**Kick-off: extra-large autonomous underwater vehicle**

A naval and offshore survey operator wants an uncrewed, battery-driven submarine that carries large payloads for days without a support ship. Its own crews will launch, load and service it from ordinary vessels. We plan 24 a year.

**Transport.** It travels in a tall 40 ft container, 12.03 m long inside, with a door 2.34 m wide and 2.58 m high. Steering surfaces may come off for this.

**Payload.** 3,000 kg in air, in modules up to 2.4 m long, 1.0 m wide and 1.5 m high, lowered in by crane. Their feet take M12 screws at 100 mm pitch.

**Performance**
- Depth 1,000 m.
- 12 kW of lasting shaft power from a 350 V supply.
- 1,000 nautical miles at 3 knots.
- Full steering angle up to 5 knots.
- At the surface, satellite contact with the antenna reaching at least 0.9 m above the deck.

**Lifting.** Two lifting points, slings within 10 degrees of upright, twice gravity with full payload. The operator's clutches have a 36 mm bolt and a 44 mm jaw. Hoisting out of the water runs at 10 m a minute, and the crane takes 25 t, trapped water included.

**Safety**
- With its power or computer lost it must gain at least 150 kg of lift and surface.
- That must not happen on deck or in less than 10 m of water.
- It must float upright unaided, its centre of gravity at least 50 mm under its centre of buoyancy, and be adjustable for different waters.

**Environment.** Seawater, from 2 °C at depth to full sun on deck.

**Maker.** A general fabrication and machine shop. The volume pays for no hard dies, and the anodising bath takes 3 m.

The designer's answer:

**1. What the limits ask for**

- Sea pressure at 1,000 m is 1,025 × 9.81 × 1,000 = 10.1 MPa.
- I allow 15 t for the vehicle. With payload at 2 g that is 18,000 × 19.62 = 353 kN, or 177 kN an eye if shared evenly.
- 1,000 miles at 3 knots take 333 hours.

**2. Let the sea in**

A single pressure hull 1.9 m across needs 10.1 × 950 / 200 = 48 mm of aluminium at 200 MPa. That is 7.7 t for 10 m of length, and the payload hatch would have to seal. Instead the hull floods. A welded frame carries the loads, thin skins give the shape, and only the tanks and their pipes, the electronics housings and some bought instruments resist pressure. Batteries, motor and fin drives are pressure-tolerant or oil-filled.

The section is a rounded square, 1,900 mm with 270 mm corners at the bay. It encloses 25% more than a circle of that width.

**3. Through the container door**

The vehicle is 11.84 m long and 2.33 m high over the sail. With bow planes and stocks off it is 1.92 m wide. An upright cross tail reaching 1,215 mm from the axis would be 2.43 m wide and miss the door. Turned 45 degrees, the same fins stay 871 mm from the centre plane.

**4. A payload bay that is also the middle of a beam**

The bay lies between the eyes, with batteries at both ends. Its top opening is 2,660 mm long between rib flanges and 1,220 mm wide between cable trays. Four 60 × 100 × 12 box rails carry the modules. A 2.4 m module of 3 t at 2 g bends them to about 103 MPa if all four share it, so its feet must reach the outer pair, 1,080 mm apart. A module 1.0 m wide falls short of that, so cross bars over all four rails must take its feet; their section has to be worked out. Welded 6061 yields near 110 MPa, so the lugs and plates along the rails must be screwed on, not welded.

Stressed doors would have to fit tightly and could not come off on deck. Two flat braces behind them take the lift's shear instead, and the vehicle is never lifted without both. Eight more stand in the battery bays. Those eight fall away from the nearer eye, and the bay's pair from the after one, where the overhang is heavier, so hanging pulls them straight.

**5. Two eyes for 18 t**

Each eye is a 20 mm plate of 316 with a 10 mm cheek on either face, 40 mm in a 44 mm jaw. Bolt bearing is 177,000 / (36 × 40) = 123 MPa. Without cheeks it would be 246 MPa, past the steel's yield of about 205. With 3 t of trapped water and slings at 10 degrees, an eye takes 209 kN and 145 MPa. Four M16 bolts hold the eye between two lift beams, over shims that fill the welded gap.

**6. Weight low, lift high**

Eighteen 55 kWh modules give 990 kWh, so the range allows 2.97 kW on average. Their middles lie 260 mm under the axis; most of the foam lies above and outboard. Two titanium tanks trim the vehicle under way. Twelve lead plates in the bilge come out or are added to for other waters.

**7. Getting the water out**

About 17 m³ of flood water must leave during a hoist. Three spring-shut belly doors open 3 × 0.36 × 0.98 = 1.06 m². At 10 m a minute I estimate a lag of 0.3 to 0.4 m, or 3 t of water.

**8. Propulsion without a gearbox**

A direct-drive motor gives 290 N m at 400 rpm: 290 × 41.9 = 12.1 kW. An angular-contact pair alone locates the shaft, and roller bearings at both ends let it slide. Five cast blades run 12 mm clear of the duct. The duct is a hollow moulding that cannot be held to that, so shims on its four struts centre it.

**9. One drive for six foils**

I estimate a foil's torque at 9 N m × knots², so 225 N m at 5 knots. The drive gives 2.2 N m × 160 × 0.75 = 264 N m, rated 260. A rudder's lift there is about 1.5 kN. The titanium stock takes it in two bushes 96 mm apart and sees 60 MPa at its flats, or about 130 at 7.3 knots, where the drive reaches its peak. A tongue passes torque to the gear, but no lift. A steel yoke and tang turn the plastic foil, so its screws only retain it.

**10. An antenna that folds flush**

A self-locking 4 kN ram raises the mast. Its shortest lever is 50 mm, at the raised end: 200 N m. Weight and a 3-knot stream ask about 42 N m. Raised, the head reaches 1.04 m over the deck.

**11. Coming up when all else fails**

A 194 kg steel plate, 168 kg in water, hangs on a 15 kN permanent magnet, eight times its weight. Two separate windings release it: one from the safety board, one from a backup with its own cells. Both are disarmed above 10 m, and two pins hold the plate on deck.

**12. Skins that move**

ASA moves about 3 mm a metre against the frame. The fore deck is the worst, because the mast's foot holds it 1.4 m from its after corner screw, which moves 4.3 mm between 2 and 45 °C. The floating nut there allows 4 mm either way, and the shop fits the panels at a temperature in between. Fitted at 20 °C, that holds to about 60 °C, as 4 / (0.072 × 1.4) = 40 °C of rise. Dark grey skins reach about 70 in full sun, and from 20 °C the screw then moves 0.072 × 50 × 1.4 = 5 mm. They must be white, and their heat measured on deck.

**Making it, 24 a year**

- Skins: thermoformed ASA, about 12 mm, on open tools; seams along the corners let the flanks leave them. Bay panels: 6 mm 5052, laser cut and rolled where they turn a corner.
- Frame: 5052 ribs, laser cut and most of them flanged; 6061 tube, bar and plate. Three weldments, drilled after welding, meet at joints of 22 M16 bolts and two dowels.
- Foils: routed ABS. Duct: rotationally moulded HDPE. Blades: investment-cast A356.
- Housings and actuator cases: turned 6061, hard anodised. At 1,000 m the housing tube sees 97 MPa at its seal bores.
- Tanks: titanium pipe with spun heads, 151 MPa in the shell.
- Bay braces are 3.32 m long, too long for the bath, so they are painted.

**Bought**

Batteries, foam, motors, gears, bearings, seals, sonars, computers, pumps, magnet, connectors and anodes.

**Cables and oil**

- Orange jumpers link the modules in two strings of nine. Each module has a 10 A fuse and opens if the interlock loop is broken.
- Trays carry the cables along the bay's upper corners.
- Three oil-filled boxes feed the fin drives and payload. The drives' hoses are open, so box, drive and compensator share one oil and the seals see little pressure.

**Order of assembly and service**

1. Weld, drill and paint the sections; bolt them together with eyes and bay braces.
2. Bench-test actuators, motor and housings.
3. Fit motor, rudder drives, tanks, housings and pipes.
4. Slide in batteries from port, then foam and braces.
5. Fit the plane drives; lay cables; fill and bleed the oil.
6. Close the skins; then foils, duct, propeller, mast and sail.
7. Hang the drop weight, pin it and weigh the vehicle in a tank.

For service, a battery is lifted over the lower corner beam and leaves to port, once skins, brace, side foam and top foam are off on both sides. The one beside the plane drive also needs its two neighbours out.

**Check against the brief**

The model below still lacks the cross bars, screwed lugs and plates, white skins and rounded edges on the bay panels; all four hold up its release. Crews handle those panels on deck and their cut edges are not broken, so the shop must round them before painting.

- Container: met; 11.84 × 1.92 × 2.33 m in 12.03 × 2.34 × 2.58.
- Payload size and M12 pitch: missed without the cross bars, as the load must reach all four rails. A module 1.5 m high leaves them 244 mm under the deck. 3,000 kg at 2 g: to be tested with screwed lugs, because lugs welded under the rails soften them locally.
- 1,000 m: stresses are within yield, 97 of about 240 MPa in 6061 and 151 of 275 in titanium; buckling and seals to be tested.
- 12 kW at 350 V: not shown; the motor's 12.1 kW leaves 1% for oil drag and seal friction, which have to be worked out. Lasting heat to be tested.
- 1,000 miles: to be tested against 2.97 kW.
- Full angle at 5 knots: 260 N m against an estimated 225; to be tested. Above 5.4 knots the controller may hold it for seconds only, and above 7.3 must give less.
- Antenna: height met, 1.04 m at its top against 0.9; satellite contact to be tested.
- Clutch: met, 4 mm of play. Lift at 2 g: the eyes' uneven share has to be worked out, then both proof loaded.
- 25 t crane: 15 + 3 + 3 = 21 t, with the water estimated; to be tested.
- Emergency lift: met, 168 kg against 150. Deck and 10 m lockouts: provided, to be tested.
- Upright: estimated 137 mm; to be weighed.
- Other waters: 194 kg of lead plates can come out or be added to. All out, they free 177 kg, enough on 17.6 m³ down to 1,015 kg/m³; the buyer must say whether fresher water calls for more foam.
- Heat and cold: missed with dark skins, to be tested with white ones. Up to 45 °C they take 4.3 mm of the 8 that the nuts allow in all, if the panels are fitted near 20 °C.
- 24 a year: no part needs a hard die; the shop's hours for one a fortnight have to be worked out.
- Crew service at sea: to be tried with a ship's crane, as a battery weighs 360 kg.

Also open, to be changed before release:

- The bay doors lie only 0.08 mm clear of the rib, less than the welded scatter, so some will need fitting until the rib's flanges are set deeper and shimmed.
- Stock and propeller shaft take more set-ups than they should; they must go on a lathe with driven tools, which mills and drills them in the same chucking.

design.py (build123d, millimetres) builds the pieces and their assembly, and ends with product, the parts list, where each made piece names the folder of its shop programs. Its other words: bodies: what moves as one, the first standing still; joins: how the copies of a body hold; joints: a tree, each at 0 in the pose drawn; stops: copies that meet at the end of a range; loops: pins that close a linkage; couples: gears, screws, belts and cables; cables: drawn only; order: each copy with the way it comes from, and how far; show: about six seconds of the product at work; yearly: how many are made in a year; spec: the ratings, loads, sizes and flows of such a product; drives: what moves each axis; tools: tool points with their payload; balances: it walks, flies, swims or balances; unit: two parts of one bought reducer or screw; tolerances: datums, sizes and fits that matter, by piece. Part 1 of 6:

FILE: design.py
"""Extra-large autonomous underwater vehicle: a flooded hull on a frame in three sections, X tail, bow planes, ducted propeller.

x runs forward from the duct's trailing edge and y to port. Skins and frame are drawn about the hull's axis, drives about their own."""

import functools
import math
from collections import defaultdict, namedtuple
from itertools import pairwise

from build123d import *


# ---- Hull: a rounded square whose flats lean in along arcs and straights
HALF = 950
X_STERN, X_CONE, X_TAIL, X_BAY_AFT, X_BAY_FORE, X_BOW, X_NOSE, X_CAP, X_TIP = 362, 1490, 3260, 5360, 8400, 10030, 10580, 11490, 11835
X_BAY = (X_BAY_AFT + X_BAY_FORE) / 2
LEAN = [(280, -5), (900, -18), (1250, -23), (1440, -17), (1550, -17), (1900, -14), (2700, -12.5), (3200, -7.5), (3320, -7.5), (4100, -1.5), (4900, 0),
        (X_BOW, 0), (10530, 6), (10630, 6), (11150, 29), (11430, 31), (11540, 31), (X_TIP, 90)]  # station, degrees
FLAT = [(280, 2), (1000, 8), (X_CONE, 50), (2300, 215), (X_TAIL, 420), (4100, 590), (4900, 680), (X_BOW, 680), (X_NOSE, 625), (11150, 400),
        (X_CAP, 205), (X_TIP, 0)]  # station, half the width of a flat
CORNER = 270
SKIN, CONE_SKIN, NOSE_SKIN, CAP_SKIN = 12, 13, 11.5, 12.5
NUT_PLATE, NUT_BARREL, NUT_WINDOW, TAB_FLOAT, EDGE_FLOAT = (28, 40, 2.5), (13, 8), (50, 16), 16, 14  # floating nuts, and their holes in the ribs' tabs and edges
BAY_SKIN, SEAM, SHEER, WAIST = 6, 4, 715, -230
TOP, STARBOARD, BOTTOM, PORT = range(4)
AHEAD, ASTERN, TO_PORT, TO_STARBOARD, UP, DOWN = (Vector(way) for way in ((1, 0, 0), (-1, 0, 0), (0, 1, 0), (0, -1, 0), (0, 0, 1), (0, 0, -1)))

# ---- Bay doors, tail hatches, round cover, tow eyes
BAND, DOOR_SPLITS, DOOR_WRAP = 120, (-82, 175), 31
DOOR_ROW, BATTEN_ROW = (-600, -170, -20, 110, 260, 600), (-560, -170, -20, 110, 260, 560)
BATTEN, BATTEN_X, LUG_ROW, LUG_FACE = (60, 40, 1360), 460, (620, 660), (595, 690)
LIFT_COVER, LIFT_ROWS, PLANE_COVER, COVER_R = (210, 170), ((50, 150), 125), (9770, 270), 8  # beyond the eye, half width; screws along and across; fore and upper edge
HATCH = [(1400, 237), (2085, 237), (2300, 340), (3350, 340)]  # station, half width
HATCH_PITCH, CORNER_PITCH, SLOT_PLAY, SLOT_R = 13, 13, 2, 6.5
COVER_X, COVER_Y, COVER_D, COVER_T, BEAM_HOLE, BEAM_ANGLE = 10860, -375, 420, 2, 101.52, 30  # the beam holes take a 4 inch hole saw
STEM, EYE_D, NOSE_EYE, NOSE_EYE_TOP = 15, 40, (11435, 632), 685
SKEG_EYE, SKEG_X, SKEG_TOP = (2305, 738), 2255, 785

# ---- Fins, rudders, bow planes
FIN_TOP, FIN_T, FIN_SKIN, FIN_GAP, FIN_NOSE, CORE_NOSE = 1215, 84, 8, 1.5, 4300, 3800
TONGUE, TONGUE_TOPS, TONGUE_ROW = 200, (1000, 1090), (50, 150)
X_RUDDER, RUDDER_SEAT, X_PLANE, PLANE_SEAT = 1390, 300, 9525, 788
FOIL_ROOT, FOIL_EDGE = 175, 4
RUDDER_LEAD, RUDDER_TRAIL, RUDDER_T, RUDDER_NOSE, RUDDER_RIBS, RUDDER_HOLLOW = 78, -530, 78, 45, (150, 295, 475, 670, 876), 0.82
RUDDER_HEEL = [(90, 198), (40, FOIL_ROOT), (-130, FOIL_ROOT), (-340, 212), (-545, 270)]
PLANE_LEADS, PLANE_TRAIL, PLANE_T, PLANE_TIP = (212, -97), -532, (76, 40), 935
YOKE, YOKE_HALF, YOKE_T, YOKE_R, NOTCH_R, TANG_X, TANG_D, TANG_LENGTH = (-138, 43), 32, 20, 5, 10.5, -110, 25, 120  # the yoke that turns each foil, let into its root
YOKE_TOP, TANG_COLLAR, TANG_SINK = FOIL_ROOT + YOKE_T, 30, 33  # the foil traps the tang's collar in a countersink of the yoke

# ---- Duct and propeller
DUCT_LENGTH, DUCT_BORE, DUCT_TAIL, DUCT_D, DUCT_WALL, DUCT_LIP, DUCT_HEEL = 372, 910, 956, 1024, 6, 12, 10.5
DUCT_THROAT, DUCT_FLARE, DUCT_TAPER = 250, 16, 4
STRUT_X, STRUT_CHORD, STRUT_T, STRUT_EDGE, STRUT_PLAY, STRUT_SCREWS, DUCT_FLOOD = 262, 84, 20, 6, 0.15, (20, 58), 18
SHIM_T = 5  # between strut and duct; chosen from 1 to 10 to suit the moulding and centre it on the blades
HUB_X, HUB_END, HUB_D, HUB_END_D, RECESS_D, RECESS_X = 250, 30, 236, 208, 90, 110
BLADES, BLADE_X, BLADE_PHASE, BLADE_TIP, BLADE_SKEW, BLADE_PITCH = 5, 192, 32, 435, 20, 900  # the tip's trailing corner runs 12 clear of the duct
BLADE_CHORD, BLADE_T = (56, 46), (26, 12)

# ---- Sail and mast
SAIL = [(860, 8870, 10770, 250), (950, 8990, 10600, 205), (1030, 9090, 10475, 162), (1124, 9165, 10350, 126), (1242, 9080, 10238, 113),
        (1400, 8975, 10148, 106)]  # height, trailing edge, leading edge, half width
SAIL_TOP, SAIL_WALL, SAIL_LAP, SAIL_LID, GLUE = 1370, 7, 25, 10, 0.09
MAST_X, MAST_Z, MAST, MAST_WALL, MAST_HEEL, MAST_LENGTH, ANTENNA = 9980, 1350, 60, 10, 40, 420, 220
CRANK, CRANK_T, RAM_X, RAM_Z, RAM_D, RAM_BODY, REST_X = 78, 16, 9480, 1255, 52, 345, 9620
CHEEK_Y, CHEEK_X, PIVOT_D, PIN_D, PAD_D, FORK = 44, (9410, 10015), 16, 12, 20, (85, 32, 28)
FOOT_X, FOOT_PLAY, FOOT_ROW, LID_ROW, DECK_PORTS = (9480, 10025), 1.5, (9520, 9660, 9820, 9990), (9440, 9720, 9920), (9590, 9900)
BEACON_X, BEACON_Y, BEACON_D, BEACON_HEAD = 9780, -78, 36, 28

# ---- Frame
PLATE, THICK_PLATE, BEND_R, TAB_PLAY = 12, 20, 24, 0.08
X_STERN_RIB, X_MID_RIB, X_TAIL_RIB, X_AFT_RIB, X_FORE_RIB, X_NOSE_RIB, X_CAP_RIB, X_STERN_PLATE = 1587, 2512, 3190, 4400, 9405, 10500, 11380, 1120
BEAM_AT, BEAM_TAIL, BEAM_D, BEAM_WALL = 765, 640, 110, 10
BRACE, BRACE_END, BRACE_EAR, BRACE_HOLE = (70, 16), 69, 30, 16.5
JOINT_FLANGE, JOINT_SCREW, BAY_WINDOW, JOINT_H, DOWEL_D = 80, 58, 720, 830, 20
JOINT_ROW = ((-690, 818), (-330, JOINT_H), (330, JOINT_H), (690, 818), (JOINT_H, JOINT_H))  # on each side; three stand close round every corner beam
KEEL_BOLT_Y = 50  # two more hand the keel's pull on to the bay
RAIL_Y, RAIL_TOP, RAIL = 560, -760, (60, 50)
PAYLOAD_Y, PAYLOAD_TOP, PAYLOAD_RAIL, PAYLOAD_PITCH = (225, 540), -800, (60, 100, 12), 100
RAIL_DRAIN = (10, 50)  # diameter, and distance from each end of a payload rail
TRAY_Y, TRAY_Z, TRAY, TRAY_HOLE = 650, 740, (80, 50, 4), 36
LIFT_X, LIFT_BEAM, LIFT_EYE, LIFT_BOLTS, LIFT_HOLE, LIFT_RING = (5110, 8735), (560, 840), (200, 40, 885, 60), (65, 610, 700), 180, ((-165, 240), 200)
NOSE_DECK, TAIL_DECK, DECK_HALF, NARROW_DECK = -40, -180, 390, 255
LIFT_SHIM = (2, 790)  # thickness, chosen from 1 to 3 to suit the welded gap, and top edge
LIFT_CHEEK = (100, 10, 850)  # diameter, thickness and lower edge
LIFT_GAP = THICK_PLATE / 2 + LIFT_SHIM[0]
BEDDING, BEDDING_DEPTH = 1.5, 180  # between a fin's core and its tongues
SPINE_IN = (325, 470, 560, 640)  # inner edges at the ends of the two tail bays
SEAT_HALF, STERN_PLATE_D, STERN_OPENING, GUSSET = 110, 624, 350, 130
BATTERY_WINDOW, CABLE_SLOT = ((-480, 480), (-680, 140)), ((-50, 50), (225, 525))
ENABLE_X, SHORE_X, ENABLE_HOLE = 4600, 4770, 60
SHORE_CABLE = 22  # 2 x 25 mm2 with the pilot and Ethernet, for 100 A in air

# ---- Bilge: stringers, drain doors, trim weights and drop weight
STRINGER_Y, STRINGER_TOP, STRINGER_WINDOW = (-490, 0, 490), -770, (55, (-870, -805))  # each lightening window ends so far from the screws beside it
STRINGER_X = {"Taper": (3640, 3900, 4160), "Aft": (4630, 4850, 5070), "Fore": (8700, 8940, 9170), "Bow": (9690, 9960, 10230)}  # of the bellies' screws
DRAIN, DRAIN_R, DRAIN_X, DRAIN_PITCH, DRAINS, DRAIN_SWING = (360, 980), 20, 5960, 480, 3, 60  # DRAIN_X: the first door's fore edge
HINGE_NOSE, HINGE_RISE, HINGE_R, HINGE_HALF, HINGE_PIN, HINGE_SOLE = 30, 18, 11, 60, 10, 6  # its pin lies so far behind that edge and over the belly's face
BELLY_LUG, BELLY_LUGS, BELLY_LUG_X = (-21, 44), 6, -24  # ends from its screw; number on a rail; the screw from a door's after edge
TRIM_X, TRIM_WEIGHT, TRIM_SCREW_Y, TRIM_BEAM = (4180, 9550), (220, 440, 15), 150, 80
TRIM_STACK, TRIM_WASHER = 3, (17, 30, 3)  # plates under each beam; there is room for seven
WEIGHT, WEIGHT_X, MAGNET, MAGNET_GLAND, KEEPER_PAD = (1120, 370, 60), 7620, (220, 45), (125, 45, 22), (60, 3)
KEEPER = ([0, (MAGNET[0] + 10, 22)], None)
SAFETY_X, SAFETY_D, SAFETY_RECESS, SAFETY_PLATE, RECEIVER_D, WEIGHT_PLAY = 480, 20, (44, 30), 80, 36, 1

# ---- Batteries, foam, housings, tanks
CELL, CELL_PITCH, CELL_SOCKET, CELL_FOOT, CELL_ROWS = (195, 1040, 1000), 203, 45, (590, 20, RAIL_Y), ((3420, 5), (4545, 4), (8615, 4), (9550, 5))  # first x, modules
POWER_SOCKET, SIGNAL_SOCKET, CELL_LIFT = (36, 0), (16, -36), 400  # diameter and y of the sockets; y of the lifting threads
FOAM_SLOT, FOAM_TOP, FOAM_SPLIT, FOAM_IN, FOAM_LOW, FOAM_PLAY, FOAM_BOSS = 50, 588, 598, 527, 255, 25, (80, 40, 100)
FOAM_LENGTHS, CLUTCH_ROOM = {"Taper": 1085, "Aft": 830, "Fore": 900, "Bow": 830}, (220, 820)
KEEL_FOAM, KEEL_Y, KEEL_FOAM_SCREWS = (830, 225), STRINGER_Y[-1] / 2, ((-140, -858), (0, -818), (140, -858))  # length and half width; one lies on each side of the keel
FOAM_Y = (FOAM_SLOT + FOAM_TOP) / 2
FOAM_TOP_SCREWS, FOAM_SIDE_SCREWS = ((-150, 420), (150, 420), (-150, 670), (150, 670)), ((680, -540), (680, -130), (680, 130), (680, 540))
NOSE_FOAM_SCREWS = ((480, -150), (480, 200), (120, 440))
TAIL_FOAM_SCREWS, STERN_FOAM_SCREWS = ([(way * v, h) for way in (1, -1) for h in heights] for v, heights in ((280, (520, 720)), (150, (400, 570))))
NOSE_FOAM, TAIL_FOAM, STERN_FOAM = (10660, 420, 280), (2540, 400), (1900, 290)  # aft end, inner faces
NOSE_FOAM_LOBE = (520, -280, -700)  # inner face, top and foot of what hangs down beside the Doppler log, clear of its beams
HOUSING_D, HOUSING_BORE, HOUSING_LENGTH, HOUSING_Y, CAP_T, CAP_SPIGOT, CAP_PCD = 274, 244, 480, 200, 25, 30, 260
HOUSING_X = (2610, 10760)  # aft end of each tube
TANK_D, TANK_WALL, SHELL_WALL, TANK_SHELL, TANK_X = 406, 10, 14, 320, (1905, 10840)
HEAD_FLAT, BOSS_D, DIP_TUBE = 25, 60, (10, 1, 15, 115, 40, 143)  # dip tube: diameter, wall, start, first leg, bend radius, second leg
SADDLE_FLOOR, SADDLE_TOP, SADDLE_EAR, STRAP_WIDTH, STRAP_T, STRAP_GAP = 20, 60, 40, 40, 4, 2
STRAP_SPRING, KEY_PIN, KEY_PLAY, TANK_LUG = (10.2, 20, 12), 12, 0.2, (30, 16)  # the springs as fitted; the pin that keys each vessel to its deck
PIPE, PIPE_R, PIPE_GRIP, PIPE_LEVELS = (10, 1), 30, 12, {"Nose pipe": -520, "Stern tank pipe": 150, "Stern pump pipe": -400}  # the height of each run
VALVE_OUTLET, UNION_ENDS, PUMP_TALL = (30, 35), (-45, 28), 115
CHASSIS, CHASSIS_TOP, UNIT, UNIT_X, BOARD, BOARD_X, BOARD_GAP = (315, 180, 8, 50), -25, (150, 125, 160, 5), (150, 235), (120, 90, 1.6), 92, 8
UNIT_TALL = {"Converter": 90, "Contactor unit": 80, "Reserve battery": 45, "Inverter": 90, "Navigation computer": 55, "Inertial unit": 90,
             "Payload computer": 70, "Network switch": 35}
LARGE_PORTS, SMALL_PORTS = ((-45, 15), (45, 15)), ((-75, 60), (-25, 70), (25, 70), (75, 60))
RIM_LARGE_PORTS, RIM_SMALL_PORTS = ((-97, -5), (97, -5)), ((-94, 42), (-38, 94), (0, 100), (38, 94), (94, 42))  # round the converter
CAP_ANODE, HUB_ANODE, HUB_ANODE_PCD = (50, 15), (72, 16), 50
JUNCTION, JUNCTION_R, JUNCTION_WALL, JUNCTION_LID, SLEEVE_D, WASHER = (200, 140, 60), 12, 26, 15, 11, (8.4, 16, 1.6)
GASKET_INSET, GASKET, GASKET_GROOVE = 19.5, (3.2, 3), (5, 2.4)  # width and depth: squeezed 20%, it fills 80% of the groove
NAV_Z, NAV_PLATE, DVL = -510, (470, 220, 8), (170, 290)
SMALL_PORT, LARGE_PORT, STUD, SHORT_STUD, PLUG = (12.7, 1.27), (20, 1.5), 25, 12, 50  # 1/2-20 UNF and M20 x 1.5 bulkhead connectors
HOSE_BORE, BLEED = 8, (5, 6)
LEAD_IN, MOUTH = 3, 2.2  # every O-ring's bore opens at 20 degrees: length, and gain in diameter

# ---- Fin actuator; z = 0 is its seat and +z points out of the hull. Outlines: first z, then (diameter, z at the end of that step)
ACT_D, ACT_FLANGE, ACT_PCD, SPLINE_D, SPLINE_PCD, FLEX_PCD, CAN_PCD, SHIELD_PCD, BRAKE_PCD, CAP_SCREW_PCD = 128, 170, 150, 110, 100, 40, 119, 83.5, 60, 100
ROLLER, LIP_SEAL, BALL_6003, STATOR_D, STOCK_D, BUSH_D, RATIO = (60, 90, 13), (55, 72, 10), (17, 35, 10), 76, 50, 60, 160
RUN, SLIP, PRESS, SEAT, JOURNAL, BUSH_PLAY, RELIEF = 0.05, 0.04, 0.03, 0.02, 0.01, 0.2, 0.5  # bearings sit in M7 seats and on k5 journals
FLEX_SEAT, FLEX_BORE, COLLAR, BUSH_LENGTH, BUSH_FLANGE = -3, 20, (75, 146), 25, 6
DOG, DOG_FLOOR, SHANK_D, SHANK_FLATS, SHANK_END, SHANK_ROW = 18, 32.5, 46, 36, 415, (295, 340, 385)
GEAR_HOUSING = ([-84, (ACT_D, 0), (ACT_FLANGE, 12), (96 - RUN, 24)], [-84, (SPLINE_D + MOUTH, SPLINE_D, LEAD_IN - 84), (SPLINE_D, -33), (ROLLER[1], 10), (82, 11.5), (68, 14), (LIP_SEAL[1], 24)])
OUTPUT = ([-7.5, (FLEX_BORE - SEAT, FLEX_SEAT), (ROLLER[0], 10), (66, 13), (STOCK_D, 47)], None)
SEAL_RING = ([13, (LIP_SEAL[0], 25), (LIP_SEAL[0], 51.3, 30)], [13, (STOCK_D + SLIP, 30)])  # its cone leads the lip on, to DIN 3760
ROLLER_SPACER = ([-33, (ROLLER[1] - 0.1, -3.15)], [-33, (84, -3.15)])
MOTOR_HOUSING = ([-130, (91, -61), (SPLINE_D - RUN, -53)], [-130, (STATOR_D, -76), (70, -73), (BALL_6003[1] - SEAT, -63), (30, -60), (84, -53)])
ROTOR_SHAFT = ([-172, (12 + PRESS, -143), (BALL_6003[0] + JOURNAL, -131), (22 - SLIP, -73), (BALL_6003[0] + JOURNAL, -62), (14 + PRESS, -32)], [-172, (7, -32)])
ROTOR_KNURLS, LEAD_WAY = {"-Z": (12, 20), "+Z": (14, 20)}, (37, 60)  # diameter and length at each end; radius and angle of the stator's lead
END_SHIELD = ([-144, (91, -130), (STATOR_D - RUN, -128.5)], [-144, (30, -141.2), (BALL_6003[1] - SEAT, -128.5)])
CAN = ([-205, (SPLINE_D, -90), (ACT_D, -84), (SPLINE_D - RUN, -79), (105, -75), (SPLINE_D - RUN, -68)], [-193, (98, -68)])
ENCODER_ROD = ([-171, (6, 9)], None)
CARRIER = ([12, (ACT_FLANGE, 24), (120, 112)], [12, (96, 25), (70, COLLAR[0] - BUSH_LENGTH), (BUSH_D, COLLAR[0] - BUSH_FLANGE), (84, 112)])
STOCK = ([DOG_FLOOR + 0.5, (STOCK_D - BUSH_PLAY, COLLAR[0]), (66, COLLAR[1]), (STOCK_D - BUSH_PLAY, FOIL_ROOT), (SHANK_D - 0.1, SHANK_END)], None)
BUSH = ([0, (74, BUSH_FLANGE), (BUSH_D + 0.08, BUSH_LENGTH)], [0, (STOCK_D, BUSH_LENGTH)])
ROOT_CAP = ([106, (84 - RUN, 112), (130, 172)], [106, (75, COLLAR[1] + 0.3 + BUSH_FLANGE), (BUSH_D, 172)])
ROOT_HOLE = 134.45
TANG = ([FOIL_ROOT, (TANG_D + PRESS, YOKE_TOP - (TANG_SINK - TANG_D - PRESS) / 2), (TANG_D + PRESS, TANG_COLLAR, YOKE_TOP - (TANG_SINK - TANG_COLLAR) / 2),
         (TANG_COLLAR, YOKE_TOP - RELIEF), (TANG_D - BUSH_PLAY, YOKE_TOP + TANG_LENGTH)], None)

# ---- Propulsion motor; z is the hull's x
MOTOR_D, MOTOR_BORE, MOTOR_PCD, MOUNT_PCD, TUBE_PCD, DUCT_HUB_PCD = 286, 254, 270, 200, 170, 108
BALL_7211, ROLLER_NU210, ROLLER_NU1010, SHAFT_D, HUB_SEAT, ROTOR_SEAT, ROTOR_D = (55, 100, 21), (50, 90, 20), (50, 80, 16), 50, 45, 54, 180
RESOLVER, RESOLVER_PILOT, RESOLVER_PIN = (40, 80, 1083, 1098), 30, (4, 12, 20)  # bore, outside, from, to; the pin's diameter, length and radius
FRONT_BEARING, ROLLER_PATH, BEARING_CAP_PCD = 1052, 59.5, 110  # the NU210's after face, and its bore under the rollers: all that stands ahead of it on the shaft is smaller
BEARING_CAP = ([FRONT_BEARING - 8, (130, FRONT_BEARING)], [FRONT_BEARING - 8, (80, FRONT_BEARING)])
ROTOR_KEY, HUB_KEY = (16, 10, 6, 160, 890), (14, 9, 5.5, 100, 180)  # DIN 6885: width, height, depth in the shaft, length, middle
MOTOR_TUBE = ([705, (MOTOR_D, 1095)], [705, (MOTOR_BORE + MOUTH, MOTOR_BORE, 705 + LEAD_IN), (MOTOR_BORE, 1095 - LEAD_IN), (MOTOR_BORE, MOTOR_BORE + MOUTH, 1095)])
FRONT_COVER = ([FRONT_BEARING + RELIEF, (130, 1075), (MOTOR_BORE - 0.1, 1082), (MOTOR_BORE - 5, 1086), (MOTOR_BORE - 0.1, 1095), (MOTOR_D, X_STERN_PLATE), (140 - 0.3, 1150)],
               [FRONT_BEARING + RELIEF, (ROLLER_NU210[1] - SEAT, FRONT_BEARING + ROLLER_NU210[2]), (RESOLVER[1], RESOLVER[3]), (74, 1135)])
AFT_COVER = ([630, (200, 680), (MOTOR_D, 705), (MOTOR_BORE - 0.1, 714), (MOTOR_BORE - 5, 718), (MOTOR_BORE - 0.1, 725)],
             [630, (130 + MOUTH, 130, 630 + LEAD_IN), (130, 646 + RELIEF), (BALL_7211[1] - SEAT, 688), (90, 725)])
STERN_TUBE = ([300, (130 - RUN, 360 + RELIEF), (136, 612), (200, 630), (130 - RUN, 635), (125, 639), (130 - RUN, 646)],
              [300, (ROLLER_NU1010[1] + RUN, 300 + ROLLER_NU1010[2] + 2 * RUN), (70, 600), (84, 646)])  # the ceramic ring is loose enough for water of 2 C
PROP_SHAFT = ([112, (HUB_SEAT - 0.03, HUB_X), (SHAFT_D - SLIP, 585), (SHAFT_D - SLIP, SHAFT_D + JOURNAL, 590), (SHAFT_D + JOURNAL, 634), (66, 646), (BALL_7211[0] + JOURNAL, 687), (ROTOR_SEAT, 1051),
               (ROLLER_NU210[0] + JOURNAL, 1071), (RESOLVER_PILOT - SEAT, 1079)], None)
RESOLVER_HUB = ([1072, (57, RESOLVER[2]), (RESOLVER[0] - SEAT, RESOLVER[3] + 1)], [1072, (RESOLVER_PILOT, 1080), (17.5, RESOLVER[3] + 1)])
ROTOR = (760, 1020)
AFT_SLEEVE = ([688, (66, ROTOR[0])], [688, (ROTOR_SEAT + RUN, ROTOR[0])])
FORE_SLEEVE = ([ROTOR[1], (62, FRONT_BEARING)], [ROTOR[1], (ROTOR_SEAT + RUN, FRONT_BEARING)])
DUCT_HUB = ([256, (266, 360)], [256, (70, 300), (130, 360)])
PROP_HUB = ([HUB_END, (HUB_END_D, HUB_END + 1), (HUB_END_D, HUB_D, 160), (HUB_D, 224), (HUB_D - 12, 230), (HUB_D, 238), (HUB_D - 12, 244), (HUB_D, HUB_X)],
            [HUB_END, (RECESS_D, RECESS_X), (HUB_SEAT, HUB_X)])
SHAFT_WASHER = ([0, (68, 10)], [0, (17.5, 10)])

# ---- Pressure housings and mast pivot
HOUSING_TUBE = ([0, (HOUSING_D, HOUSING_LENGTH)], [0, (HOUSING_BORE + MOUTH, HOUSING_BORE, LEAD_IN), (HOUSING_BORE, 40), (HOUSING_BORE - 2, HOUSING_LENGTH - 40),
                                                   (HOUSING_BORE, HOUSING_LENGTH - LEAD_IN), (HOUSING_BORE, HOUSING_BORE + MOUTH, HOUSING_LENGTH)])
CAP_GROOVES = (-10, -21)
END_CAP = ([-CAP_SPIGOT, *[step for z in CAP_GROOVES[::-1] for step in ((HOUSING_BORE - 0.1, z - 2), (HOUSING_BORE - 5, z + 2))], (HOUSING_BORE - 0.1, 0),
            (HOUSING_D, CAP_T)], None)
CLIPS = {PIVOT_D: (12, 23, 1.3), PIN_D: (9, 18.5, 1.1)}  # DIN 6799 for each pin: groove, outside, thickness
PINS = {"Pivot pin": (PIVOT_D, CHEEK_Y + PLATE + 0.5), "Ram pin": (PIN_D, CHEEK_Y + PLATE + 0.5), "Crank pin": (PIN_D, FORK[1] / 2 + 0.5)}  # diameter, half the room between its clips
MAST_BUSH = ([MAST / 2 - 8, (22 + 0.08, MAST / 2), (30, CHEEK_Y - 0.3)], [MAST / 2 - 8, (PIVOT_D + BUSH_PLAY, CHEEK_Y - 0.3)])

# ---- Screws: pitch, clearance hole, head diameter, key
THREAD = {3: (0.5, 3.4, 5.5, 2.5), 4: (0.7, 4.5, 7, 3), 5: (0.8, 5.5, 8.5, 4), 6: (1, 6.6, 10, 5), 8: (1.25, 9, 13, 6), 10: (1.5, 11, 16, 8),
          12: (1.75, 13.5, 18, 10), 16: (2, 17.5, 24, 14)}
SINK, SUNK, EDGE = 2.24, 0.2, 0.5


# ======== Lines of the hull

def sin(degrees):
    return math.sin(math.radians(degrees))


def cos(degrees):
    return math.cos(math.radians(degrees))


def tan(degrees):
    return math.tan(math.radians(degrees))


def spaced(first, last, step):
    count = max(1, round(abs(last - first) / step))
    return [first + (last - first) * k / count for k in range(count + 1)]


def faired(rows, x, column=1):
    """A fair curve through the rows that never overshoots them."""
    rates = [(b[column] - a[column]) / (b[0] - a[0]) for a, b in pairwise(rows)]
    slopes = [rates[0], *(2 * p * q / (p + q) if p * q > 0 else 0 for p, q in pairwise(rates)), rates[-1]]
    k = sum(row[0] < x for row in rows[1:-1])
    step = rows[k + 1][0] - rows[k][0]
    t = (x - rows[k][0]) / step
    return ((1 + 2 * t) * rows[k][column] + t * step * slopes[k]) * (1 - t) ** 2 + ((3 - 2 * t) * rows[k + 1][column] + (t - 1) * step * slopes[k + 1]) * t * t


def lean(x):
    k = sum(station < x for station, _ in LEAN[1:-1])
    (x0, a0), (x1, a1) = LEAN[k:k + 2]
    return math.degrees(math.asin(sin(a0) + (sin(a1) - sin(a0)) * (x - x0) / (x1 - x0)))


def half_size(x):
    low, high = sorted((x, X_BAY))
    stations = [low, *(s for s, _ in LEAN if low < s < high), high]
    return HALF - sum(abs((b - a) * tan((lean(a) + lean(b)) / 2)) for a, b in pairwise(stations))


def girth(x, depth=0):
    """Half size and half flat of the section at x, that deep under the outer skin."""
    station = x
    for _ in range(4):
        station = x + depth * sin(lean(station))
    return half_size(station) - depth * cos(lean(station)), faired(FLAT, station)


def height(x, v, depth=0):
    """How far a side stands from the axis, v off its middle."""
    half, flat = girth(x, depth)
    return flat + math.sqrt((half - flat) ** 2 - max(0, abs(v) - flat) ** 2)


def ridge(x, w=0, depth=0):
    """How far a corner stands from the axis, w off the diagonal."""
    half, flat = girth(x, depth)
    return flat * math.sqrt(2) + math.sqrt((half - flat) ** 2 - w * w)


def outward(x, v):
    return Vector(height(x - 1, v) - height(x + 1, v), height(x, v - 1) - height(x, v + 1), 2).normalized()


def side(k):
    return Rot(90 * k, 0, 0)


def diagonal(k):
    return Rot(45 + 90 * k, 0, 0)


def wall_at(x):
    """All formed skins have one inner face; each is as thick as it leaves its tool."""
    return CONE_SKIN if x < X_CONE else SKIN if x < X_NOSE else NOSE_SKIN if x < X_CAP else CAP_SKIN


def on_skin(x, k, v):
    """The place of a flush screw on side k. Over the aft rib it stands square to the rib's edge, and is sunk the deeper for it."""
    normal = outward(x, v)
    slant = normal.X * (X_AFT_RIB < x < X_AFT_RIB + THICK_PLATE)
    return side(k) * Plane((x, v, height(x, v)), z_dir=normal - AHEAD * slant).location * Pos(0, 0, wall_at(x) - SKIN - SUNK - abs(slant) * SINK * 8 / 2)


def rounded_square(half, flat):
    with BuildSketch() as section:
        RectangleRounded(2 * half, 2 * half, half - flat)
    return section.face()


@functools.cache
def hull_body(aft, fore, depth):
    """The hull that deep under its outer skin, running a little past both stations."""
    run = 45 + depth
    if fore < X_TIP:
        stations = spaced(aft - run, fore + run, 60)
    else:
        x0, a0 = LEAN[-2]
        stations = spaced(aft - run, x0, 26)[:-1] + [x0 + (X_TIP - x0) * (sin(a) - sin(a0)) / (1 - sin(a0)) for a in spaced(a0, 86, 5)]
    return Solid.make_loft([(Plane.YZ.offset(x - depth * sin(lean(x))) * rounded_square(half_size(x) - depth * cos(lean(x)), faired(FLAT, x))).outer_wire()
                            for x in stations])


@functools.cache
def hull_shell(aft, fore):
    return hull_body(aft, fore, SKIN - wall_at((aft + fore) / 2)).cut(hull_body(aft, fore, SKIN))


# ======== Features that many pieces share

def block(x, y, z):
    (x0, x1), (y0, y1), (z0, z1) = map(sorted, (x, y, z))
    return Solid.make_box(x1 - x0, y1 - y0, z1 - z0, Plane((x0, y0, z0)))


def rod(d, z0, z1, x=0, y=0):
    return Solid.make_cylinder(d / 2, abs(z1 - z0), Plane((x, y, min(z0, z1))))


def polygon(points):
    return Face(Wire.make_polygon(points))


def circle_of(pcd, count, z, first=0, down=False):
    return [Rot(0, 0, first + 360 * k / count) * Pos(pcd / 2, 0, z) * Rot(180 * down, 0, 0) for k in range(count)]


def four(a, b):
    return [(a, b), (-a, b), (-a, -b), (a, -b)]


def along_x(x, y, z, way=1):
    return Pos(x, y, z) * Rot(0, 90 * way, 0)


def along_y(x, y, z, way=1):
    return Pos(x, y, z) * Rot(-90 * way, 0, 0)


def heading(place, way=(0, 0, 1)):
    return (place * Pos(way)).position - place.position


def half_outline(profile, edge=EDGE):
    """The half section (r, z) of a turned piece, anticlockwise, with its square outside corners chamfered."""
    def steps(start, *rows):
        points = []
        for *diameters, end in rows:
            points += [(diameters[0] / 2, start), (diameters[-1] / 2, end)]
            start = end
        return points

    outer, inner = steps(*profile[0]), steps(*profile[1]) if profile[1] else []
    (_, low), (_, high) = outer[0], outer[-1]
    closed_low = [] if inner and inner[0][1] == low else [(0, inner[0][1] if inner else high), (0, low)]
    closed_high = [(0, high), (0, inner[-1][1])] if inner and inner[-1][1] < high else []
    points = [Vector(*p) for p in dict.fromkeys(outer + closed_high + inner[::-1] + closed_low)]
    broken = []
    for before, corner, after in zip(points[-1:] + points, points, points[1:] + points[:1]):
        back, on = before - corner, after - corner
        if corner.X and on.cross(back).Z > 0.99 * back.length * on.length and min(back.length, on.length) > 2.2 * edge:
            broken += [corner + back.normalized() * edge, corner + on.normalized() * edge]
        else:
            broken.append(corner)
    return [(p.X, p.Y) for p in broken]


def turn(profile, edge=EDGE):
    revolve(Plane.XZ * polygon(half_outline(profile, edge)), Axis.Z)


def turned(profile, holes=(), edge=EDGE):
    with BuildPart() as piece:
        turn(profile, edge)
        if holes:
            drill(holes)
    return piece.part


def ring(bore, d, z0, z1):
    return turned(([z0, (d, z1)], [z0, (bore, z1)]), edge=0.3)


Drilling = namedtuple("Drilling", "place d depth tap pitch tap_depth sink ream", defaults=(0, 0, 0, 0, False))
DRILLED = []  # the holes of the piece in hand, for its drill jig


def under(places, depth):
    return [place * Pos(0, 0, -depth) for place in places]


def plain(places, d, depth):
    return [Drilling(place, d, depth) for place in places]


def clear(places, m, depth):
    return plain(places, THREAD[m][1], depth)


def sunk(places, m, depth):
    """ISO 10642 heads, a little under the face."""
    return [Drilling(place, THREAD[m][1], depth, sink=round(SINK * m + 2 * SUNK, 2)) for place in under(places, -SUNK)]


def tapped(places, m, depth, pitch=0):
    pitch = pitch or THREAD[m][0]
    return [Drilling(place, round((m - pitch) * 10) / 10, depth + 2.5 * pitch, m, pitch, depth) for place in places]


def ports(places, size, wall):
    """For bulkhead connectors and hose fittings."""
    return [hole._replace(depth=max(hole.depth, wall + 2)) for hole in tapped(places, size[0], min(wall, STUD + 1) + 3, size[1])]


def bleeds(places, wall):
    """For the screws that let the air out of an oil-filled case."""
    return [hole._replace(depth=max(hole.depth, wall + 1)) for hole in tapped(places, BLEED[0], BLEED[1] + 2)]


def reamed(places, d, depth):
    return [Drilling(place, d, depth, ream=True) for place in places]


@functools.cache
def drill_shape(d, depth, tap, tap_depth, sink):
    lead = 1 + d / 5
    mouth = [(sink / 2 + lead, lead), (d / 2, (d - sink) / 2)] if sink else [(tap / 2, lead), (tap / 2, -tap_depth), (d / 2, -tap_depth)] if tap else [(d / 2, lead)]
    return Solid.revolve(Plane.XZ * polygon([(0, lead), *mouth, (d / 2, -depth), (0, -depth - 0.3 * d)]), 360, Axis.Z).rotate(Axis.Z, 20)


def drill(holes, frame=Location()):
    """Cuts holes in the part that is being built; frame is where that part lies among the holes."""
    holes = [hole._replace(place=frame.inverse() * hole.place) for hole in holes]
    DRILLED.extend(holes)
    add([h.place * drill_shape(h.d, h.depth, h.tap, h.tap_depth, h.sink) for h in holes], mode=Mode.SUBTRACT)


def strip(start, heading, t, *legs):
    """The section of a bent sheet t thick, which lies left of its path. A leg is a length, or (inner radius, degrees to the left)."""
    here, right, left = Vector(*start), [], []
    across = lambda angle: Vector(-sin(angle), cos(angle))
    ends = [Edge.make_line(here, here + across(heading) * t)]
    for leg in legs:
        if isinstance(leg, tuple):
            radius, angle = leg
            reach = radius + t if angle > 0 else -radius
            centre, angles = here + across(heading) * reach, (heading, heading + angle / 2, heading + angle)
            right.append(Edge.make_three_point_arc(*(centre - across(a) * reach for a in angles)))
            left.append(Edge.make_three_point_arc(*(centre - across(a) * (reach - t) for a in angles)))
            heading += angle
            here = centre - across(heading) * reach
        else:
            there = here + Vector(cos(heading), sin(heading)) * leg
            right.append(Edge.make_line(here, there))
            left.append(Edge.make_line(here + across(heading) * t, there + across(heading) * t))
            here = there
    return Face(Wire(ends + right + left + [Edge.make_line(here, here + across(heading) * t)]))


def across_x(face, x0, x1, mode=Mode.ADD):
    """Extrudes a section (y, z) from x0 to x1."""
    extrude(Plane.YZ.offset(x0) * face, x1 - x0, dir=(1, 0, 0), mode=mode)


def across_y(face, y0, y1, mode=Mode.ADD):
    """Extrudes a side view (x, z) from y0 to y1."""
    extrude(Plane.XZ.offset(-y0) * face, y1 - y0, dir=(0, 1, 0), mode=mode)


def window(y, z, radius=60):
    with BuildSketch() as opening:
        with Locations((sum(y) / 2, sum(z) / 2)):
            RectangleRounded(abs(y[1] - y[0]), abs(z[1] - z[0]), radius)
    return opening.face()


def disc(d, y=0, z=0):
    return Face(Wire.make_circle(d / 2, Plane((y, z, 0))))


# ======== Where the screws are

def row(x, deck, flank):
    """Skin screws round one station: y on deck and belly, z on the flanks."""
    return [(x, k, v) for k in (TOP, BOTTOM) for v in deck] + [(x, k, z * way) for k, way in ((STARBOARD, 1), (PORT, -1)) for z in flank]


def both(*offsets):
    return [way * v for v in offsets for way in (-1, 1)]


def all_round(x, *offsets):
    return row(x, both(*offsets), both(*offsets))


DECK_ROW, FLANK_ROW = both(200, 600), (-600, WAIST - 60, WAIST + 60, 200, 600)
SKIN_ROWS = {  # flush screws but for those at the nose seams
    "stern": row(X_CONE - 22, both(100), both(100)) + all_round(X_CONE + 25, 100, 275),
    "mid": all_round(X_MID_RIB - 64, 160, 430),
    "tail": all_round(X_TAIL - 22, 120, 290, 380) + row(X_TAIL + 25, both(130, 380), (-380, WAIST - 60, WAIST + 60, 130, 380)),
    "aft": row(X_AFT_RIB + THICK_PLATE / 2, DECK_ROW, (*FLANK_ROW, *both(800))),
    "aft joint": row(X_BAY_AFT - JOINT_SCREW, DECK_ROW, FLANK_ROW),
    "bay aft": row(X_BAY_AFT + JOINT_SCREW, DECK_ROW, both(80, 600)) + row(X_BAY_AFT + BAND + 35, (), DOOR_ROW),
    "bay fore": row(X_BAY_FORE - JOINT_SCREW, DECK_ROW, both(80, 600)) + row(X_BAY_FORE - BAND - 35, (), DOOR_ROW),
    "battens": [at for x in both(BATTEN_X) for at in row(X_BAY + x, (), BATTEN_ROW)],
    "lugs": [at for x in both(BATTEN_X) for at in row(X_BAY + x, (), both(*LUG_ROW))],
    "fore joint": row(X_BAY_FORE + JOINT_SCREW, DECK_ROW, FLANK_ROW),
    "fore": row(X_FORE_RIB + THICK_PLATE / 2, DECK_ROW, (*FLANK_ROW, *both(800))),
    "nose": row(X_NOSE - 22, both(200, 585), (-585, *FLANK_ROW[1:-1], 585)) + row(X_NOSE + 22, both(60, 330, 585), both(22, 265, 585)),
    "cap": row(X_CAP - 26, both(100), both(150)) + row(X_CAP + 22, both(100), both(150)),
    **{f"{name} stringer": [(x, BOTTOM, y) for x in stations for y in STRINGER_Y] for name, stations in STRINGER_X.items()},
}
SKIN_SCREWS = {name: [on_skin(*at) for at in spots] for name, spots in SKIN_ROWS.items()}
LIFT_SCREWS = [Pos(x, y, 0) for x in both(*LIFT_ROWS[0]) for y in both(LIFT_ROWS[1])]
SKIN_SCREWS["lift"] = [Pos(x, 0, HALF - SUNK) * at for x in LIFT_X for at in LIFT_SCREWS]


def floats(x):
    """ASA moves 3 mm a metre against the frame between deep water and sun on deck. Each long panel therefore slides on floating nuts, drawn up to 4 N m;
    the tail and nose panels are fixed at one row, and cone and cap have only one."""
    return X_CONE < x < X_CONE + 50 or X_TAIL_RIB < x < X_BAY_AFT or X_BAY_FORE < x < X_NOSE or X_CAP_RIB < x < X_CAP


JOINT_SIDES = [[side(k) * along_x(X_BAY_FORE - PLATE, v, h, -1) for v, h in JOINT_ROW] for k in range(4)]
KEEL_BOLTS = [along_x(X_BAY_FORE - PLATE, y, -JOINT_H, -1) for y in both(KEEL_BOLT_Y)]
JOINT_BOLTS = [at for bolts in (*JOINT_SIDES, KEEL_BOLTS) for at in bolts]
JOINT_DOWELS = [along_x(X_BAY_FORE - PLATE, y, 0, -1) for y in both(JOINT_H)]
END_FOR_END = Pos(2 * X_BAY, 0, 0) * Rot(0, 0, 180)
FOAM_SPOTS = [(centre + y, z) for centre in both(FOAM_Y) for y, z in FOAM_TOP_SCREWS] + [(way * y, z) for way in (1, -1) for y, z in FOAM_SIDE_SCREWS]
CELL_X = [x + CELL_PITCH * k for x, count in CELL_ROWS for k in range(count)]
AFT_CELLS, FORE_CELLS = [x for x in CELL_X if x < X_BAY], [x for x in CELL_X if x > X_BAY]
CELL_SCREWS = [Pos(0, y, CELL_FOOT[1]) for y in both(RAIL_Y)]
FOOT_SCREWS = [Pos(x, 0, HALF + PLATE) for x in FOOT_ROW]
LID_SCREWS = [Pos(x, y, SAIL_TOP + GLUE + SAIL_LID - SUNK) for x in LID_ROW for y in both(CHEEK_Y + PLATE / 2)]
DECK_CABLES = [Pos(x, 28, HALF + PLATE) for x in DECK_PORTS]
JUNCTION_SCREWS = [Pos(x, y, JUNCTION[2] + JUNCTION_LID + WASHER[2]) for x, y in four(JUNCTION[0] / 2 - 15, JUNCTION[1] / 2 - 15)]
JUNCTION_PORTS = [along_y(x, JUNCTION[1] / 2, 36) for x in (-54, -18, 18, 54)] + [along_x(way * JUNCTION[0] / 2, y, 36, way) for way, y in ((1, -22), (1, 22), (-1, 0))]
FOOTED_SCREWS = [Pos(x, 0, 10) for x in both(110)]  # pumps, compensators and the modem stand on one size of foot
SONAR_SCREWS = [Pos(x, y, 12) for x, y in four(110, 170)]
ENABLE_SCREWS = [Pos(x, y, 10) for x, y in four(60, LIFT_GAP + PLATE / 2)[::2]]
JUNCTION_BLEED = Pos(JUNCTION[0] / 2 - JUNCTION_WALL - 8, JUNCTION_WALL + 8 - JUNCTION[1] / 2, JUNCTION[2] + JUNCTION_LID)  # the highest corner of every box
BEACON_AT, LOCATOR_AT = Pos(BEACON_X, BEACON_Y, HALF + PLATE), along_x(X_CAP_RIB + PLATE, 300, -150)
MAGNET_SCREWS, KEEPER_SCREW = circle_of(140, 4, MAGNET[1] + THICK_PLATE - SUNK, 45), Pos(0, 0, KEEPER[0][-1][1] - SUNK)
KEEL_FOAM_SPOTS = [(centre + y, z) for centre in both(KEEL_Y) for y, z in KEEL_FOAM_SCREWS]
DRAIN_AT = [Pos(DRAIN_X + DRAIN_PITCH * k - HINGE_NOSE, 0, HINGE_RISE - HALF) for k in range(DRAINS)]  # on each door's hinge line
HINGES = [Pos(0, y, 0) for y in both(PAYLOAD_Y[0])]
RAIL_FOOT = PAYLOAD_TOP - PAYLOAD_RAIL[1]
HINGE_TOP = RAIL_FOOT + HALF - HINGE_RISE
HINGE_SCREWS, LEAF_SCREWS = ([Pos(x, 0, z) * Rot(180, 0, 0) for x in row_x] for row_x, z in (((45, -85), HINGE_TOP - HINGE_SOLE), ((-25, -58), SUNK - HINGE_RISE)))
BELLY_LUG_AT = [Pos(DRAIN_X - DRAIN[0] + BELLY_LUG_X + DRAIN_PITCH * k, 0, BAY_SKIN - HALF) for k in range(BELLY_LUGS)]
BELLY_SCREWS = [at * Pos(0, y, SUNK - BAY_SKIN) * Rot(180, 0, 0) for at in BELLY_LUG_AT for y in both(*PAYLOAD_Y)]
NAV_SCREWS = [along_x(X_NOSE_RIB + PLATE + NAV_PLATE[2], COVER_Y + y, NAV_Z + z) for y in both(80) for z in (50, 110)]
NAV_DOWELS = [along_x(X_NOSE_RIB + PLATE + NAV_PLATE[2], COVER_Y + y, NAV_Z + 80) for y in both(40)]
DVL_SCREWS = [Pos(COVER_X, COVER_Y, NAV_Z) * at for at in circle_of(130, 4, NAV_PLATE[2], 45)]

# Where the equipment stands: +z points away from the plate that carries it
JUNCTIONS = {"stern": Pos(1665, 0, TAIL_DECK) * Rot(0, 0, 90), "bow": along_x(X_FORE_RIB + THICK_PLATE, 750, 420) * Rot(0, 0, 180),
             "payload": along_x(X_BAY_FORE, 300, 230, -1) * Rot(0, 0, 90)}
PUMPS = {"stern": Pos(2200, 130, TAIL_DECK - THICK_PLATE) * Rot(180, 0, 0), "nose": Pos(11170, 330, NOSE_DECK - THICK_PLATE) * Rot(180, 0, 0)}
COMPENSATORS = {"motor": Pos(1790, 100, TAIL_DECK - THICK_PLATE) * Rot(180, 0, 0), "stern": Pos(1790, -100, TAIL_DECK - THICK_PLATE) * Rot(180, 0, 0),
                "bow": along_x(X_FORE_RIB + THICK_PLATE, 330, 680), "payload": along_x(X_BAY_FORE, 600, 0, -1)}

SONAR_AT, MODEM_AT = along_x(X_CAP_RIB + PLATE, 0, -60), along_x(X_CAP_RIB + PLATE, 0, 260) * Rot(0, 0, 90)
ENABLE_AT, SHORE_AT, WEIGHT_AT = Pos(ENABLE_X, 0, LIFT_BEAM[1]), Pos(SHORE_X, 0, LIFT_BEAM[1]), Pos(WEIGHT_X, 0, WEIGHT[2] - HALF)
KEEPER_AT = WEIGHT_AT * Pos(0, 0, KEEPER_PAD[1])
MAGNET_AT, BACKUP_AT = KEEPER_AT * Pos(0, 0, KEEPER[0][-1][1]), along_x(X_BAY_FORE, -600, 0, -1)
SAFETY_AT = [Pos(WEIGHT_X + x, 0, PAYLOAD_TOP - THICK_PLATE) * Rot(180, 0, 0) for x in both(SAFETY_X)]
TRIM_AT = [[Pos(x, y, STRINGER_TOP - THICK_PLATE) * Rot(180, 0, 0) for y in both(KEEL_Y)] for x in TRIM_X]
UNION_AT = Pos(1770, 225, TAIL_DECK)
ANODE, ANODE_SPOTS = (90, 25), [(y, -750) for y in both(150)]
CARTRIDGES = {"upper starboard rudder": diagonal(0), "lower starboard rudder": diagonal(1), "lower port rudder": diagonal(2), "upper port rudder": diagonal(3)}
CARTRIDGES = {name: at * Pos(X_RUDDER, 0, RUDDER_SEAT) for name, at in CARTRIDGES.items()}
CARTRIDGES |= {"starboard plane": side(STARBOARD) * Pos(X_PLANE, 0, PLANE_SEAT), "port plane": side(PORT) * Pos(X_PLANE, 0, PLANE_SEAT)}
SHAFT_LINE = Rot(0, 90, 0)


def through_web(x, spots, way=1):
    return [along_x(x, y, z, way) for y, z in spots]


def within(frame, places):
    return [frame * place for place in places]


def cradles(d):
    """Where the two saddles stand along a housing or tank, from its aft end."""
    return (70, HOUSING_LENGTH - 70) if d == HOUSING_D else (40, TANK_SHELL - 40)


def strap_screws(d):
    return [Pos(0, y, SADDLE_TOP + STRAP_GAP + STRAP_T) for y in both(d / 2 + SADDLE_EAR - 16)]


HOUSINGS = {"power": Pos(HOUSING_X[0], HOUSING_Y, TAIL_DECK), "drive": Pos(HOUSING_X[0], -HOUSING_Y, TAIL_DECK),
            "navigation": Pos(HOUSING_X[1], -HOUSING_Y, NOSE_DECK), "payload": Pos(HOUSING_X[1], HOUSING_Y, NOSE_DECK)}
TANKS = {"stern": Pos(TANK_X[0], 0, TAIL_DECK), "nose": Pos(TANK_X[1], 0, NOSE_DECK - THICK_PLATE) * Rot(180, 0, 0)}
HOUSING_KEY, TANK_KEY = Pos(-CAP_T / 2, 0, 0), Pos(TANK_SHELL / 2, 0, 0)  # under a housing's after cap, and under the middle of a tank


def key_holes(key, *frames):
    return reamed([frame * key for frame in frames], KEY_PIN, THICK_PLATE + 2)


def footed_holes(*frames, t=THICK_PLATE):
    return tapped([frame * at for frame in frames for at in under(FOOTED_SCREWS, 10)], 10, t + 4)


def junction_holes(frame, t=THICK_PLATE):
    return tapped(within(frame, under(JUNCTION_SCREWS, JUNCTION_SCREWS[0].position.Z)), 8, t + 4)


# ======== Skins

FAR = 2 * HALF


def skin_holes(x, y=(-FAR, FAR), z=(-FAR, FAR), depth=SKIN):
    inside = lambda point: all(min(span) < value < max(span) for value, span in zip(point, (x, y, z)))
    return sunk([at for screws in SKIN_SCREWS.values() for at in screws if inside(at.position)], 8, depth + 2)


def skin_panel(aft, fore, y=(-FAR, FAR), z=(-FAR, FAR), holes=(), notch=None):
    """notch: the outline of a cover that is let into it, on the outer face."""
    with BuildPart() as panel:
        add(hull_shell(aft, fore))
        add(block((aft + SEAM / 2, fore - SEAM / 2 + SEAM * (fore == X_TIP)), y, z), mode=Mode.INTERSECT)
        if notch:
            extrude(notch, 2 * SKIN, both=True, mode=Mode.SUBTRACT)
        drill([hole for hole in skin_holes((aft, fore), y, z) if not (notch and notch.is_inside(hole.place.position, 1))] + list(holes))
    return panel.part


FORE, AFT = (X_BAY_FORE, X_NOSE), (X_TAIL, X_BAY_AFT)
MIDDLE, UPPER, LOWER = (SEAM / 2 - SHEER, SHEER - SEAM / 2), (WAIST + SEAM / 2, FAR), (-FAR, WAIST - SEAM / 2)
PORT_SIDE, STARBOARD_SIDE = (SHEER + SEAM / 2, FAR), (-FAR, -SHEER - SEAM / 2)  # the seams along the corners let the flanks leave their tools
DECK_SEAM = (LIFT_COVER[1], LIFT_COVER[1] + SEAM)  # runs on from the port edge of each lift cover


def vents(stations, k):
    """With the open seams they flood the hull, and empty the bilge that the drain doors leave"""
    return plain([on_skin(x, k, v) for x in stations for v in both(400)], 20, SKIN + 3)


def make_nose_cap():
    return skin_panel(X_CAP, X_TIP)


PORT_NOSE, STARBOARD_NOSE, ABOVE, BELOW = (STEM / 2 + 1, FAR), (-FAR, -STEM / 2 - 1), (SEAM / 2, FAR), (-FAR, -SEAM / 2)
DVL_RISE = DVL[0] / 4 * tan(BEAM_ANGLE)


def make_port_nose():
    return skin_panel(X_NOSE, X_CAP, PORT_NOSE, ABOVE)


def make_nose_quarter():
    """Upper starboard and lower port."""
    return skin_panel(X_NOSE, X_CAP, STARBOARD_NOSE, ABOVE)


def log_beams():
    """The middles of the Doppler log's four transducers; +z points back along each beam."""
    return [Pos(COVER_X, COVER_Y, NAV_Z - DVL[1]) * at * Rot(0, -BEAM_ANGLE, 0) for at in circle_of(0.75 * DVL[0], 4, DVL_RISE / 2, 45)]


def make_starboard_nose():
    """Bored along the Doppler log's beams, under the cover"""
    def outside(beam):
        return next(at for at in (beam * Pos(0, 0, -run) for run in range(0, HALF, 5)) if -at.position.Z > half_size(at.position.X))
    mouths = [outside(beam) * Rot(180, 0, 0) * Pos(0, 0, BEAM_HOLE / 2) for beam in log_beams()]
    return skin_panel(X_NOSE, X_CAP, STARBOARD_NOSE, BELOW, plain(mouths, BEAM_HOLE, 1.2 * BEAM_HOLE))


NOSE_R = (LEAN[-4][0] - LEAN[-5][0]) / (sin(LEAN[-4][1]) - sin(LEAN[-5][1]))
COVER_AT = side(BOTTOM) * Pos(COVER_X, -COVER_Y, height(COVER_X, 0)) * Rot(0, lean(COVER_X), 0) * Pos(0, 0, NOSE_SKIN - SKIN + 0.1)


def make_round_cover():
    """The acoustic window, bonded over the beam holes rather than let in"""
    with BuildPart() as cover:
        across_y(disc(2 * (NOSE_R + COVER_T), 0, -NOSE_R).cut(disc(2 * NOSE_R, 0, -NOSE_R)), -COVER_D, COVER_D)
        add(rod(COVER_D, -COVER_D, COVER_D), mode=Mode.INTERSECT)
    return cover.part


def root_hole(name):
    return plain([CARTRIDGES[name] * Pos(0, 0, 190)], ROOT_HOLE, 90)


def lift_cover_plan(x, grow=0):
    """From beyond the lifting eye to past the bay's joint."""
    way = math.copysign(1, x - X_BAY)
    return Pos(0, 0, HALF) * window((x - way * (LIFT_COVER[0] + 2 * LIFT_COVER[1] + grow), x + way * (LIFT_COVER[0] + grow)), both(LIFT_COVER[1] + grow), COVER_R + grow)


def plane_cover_plan(grow=0):
    fore, top = PLANE_COVER
    return Plane.XZ.offset(-HALF) * window((X_BAY_FORE - 50 - grow, fore + grow), (WAIST - 50 - grow, top + grow), COVER_R + grow)


def flat_cover(plan, section, z, holes):
    """Lies flush in a notch of the skin."""
    with BuildPart() as cover:
        extrude(plan, SKIN, dir=-plan.normal_at() * math.copysign(1, plan.normal_at().dot(plan.center())))
        add(block((section[0] + SEAM / 2, section[1] - SEAM / 2), both(FAR), z), mode=Mode.INTERSECT)
        drill([hole for hole in skin_holes(section) if plan.is_inside(hole.place.position, 1)] + holes)
    return cover.part


def make_aft_lift_cover():
    return flat_cover(lift_cover_plan(LIFT_X[0]), AFT, both(FAR), plain([Pos(LIFT_X[0], 0, HALF)], LIFT_HOLE, SKIN + 2))


def make_fore_lift_cover():
    return flat_cover(lift_cover_plan(LIFT_X[1]), FORE, both(FAR), plain([Pos(LIFT_X[1], 0, HALF)], LIFT_HOLE, SKIN + 2))


def make_plane_cover():
    return flat_cover(plane_cover_plan(), FORE, UPPER, root_hole("port plane"))


def make_fore_deck():
    mast = clear(under(FOOT_SCREWS, PLATE), 10, SKIN + 2) + plain(under(DECK_CABLES, PLATE), 24, SKIN + 2)
    return skin_panel(*FORE, (MIDDLE[0], DECK_SEAM[0]), (0, FAR), mast, lift_cover_plan(LIFT_X[1], SEAM))


def make_fore_port_deck():
    return skin_panel(*FORE, (DECK_SEAM[1], MIDDLE[1]), (0, FAR))


def make_fore_belly():
    return skin_panel(*FORE, MIDDLE, (-FAR, 0), vents((8700, 9700), BOTTOM))


def make_fore_upper_port():
    return skin_panel(*FORE, PORT_SIDE, UPPER, notch=plane_cover_plan(SEAM))


def make_fore_upper_starboard():
    return skin_panel(*FORE, STARBOARD_SIDE, UPPER, root_hole("starboard plane"))


def make_fore_lower_port():
    return skin_panel(*FORE, PORT_SIDE, LOWER)


def make_fore_lower_starboard():
    return skin_panel(*FORE, STARBOARD_SIDE, LOWER)


def seam_floor():
    """The floor (x, z) of the seam that runs aft from the lift cover, routed into a deck that stays in one piece"""
    return [(x, half_size(x) - SEAM / 2) for x in spaced(X_TAIL - SEAM, LIFT_X[0] - LIFT_COVER[0] + 2 * COVER_R, 120)]
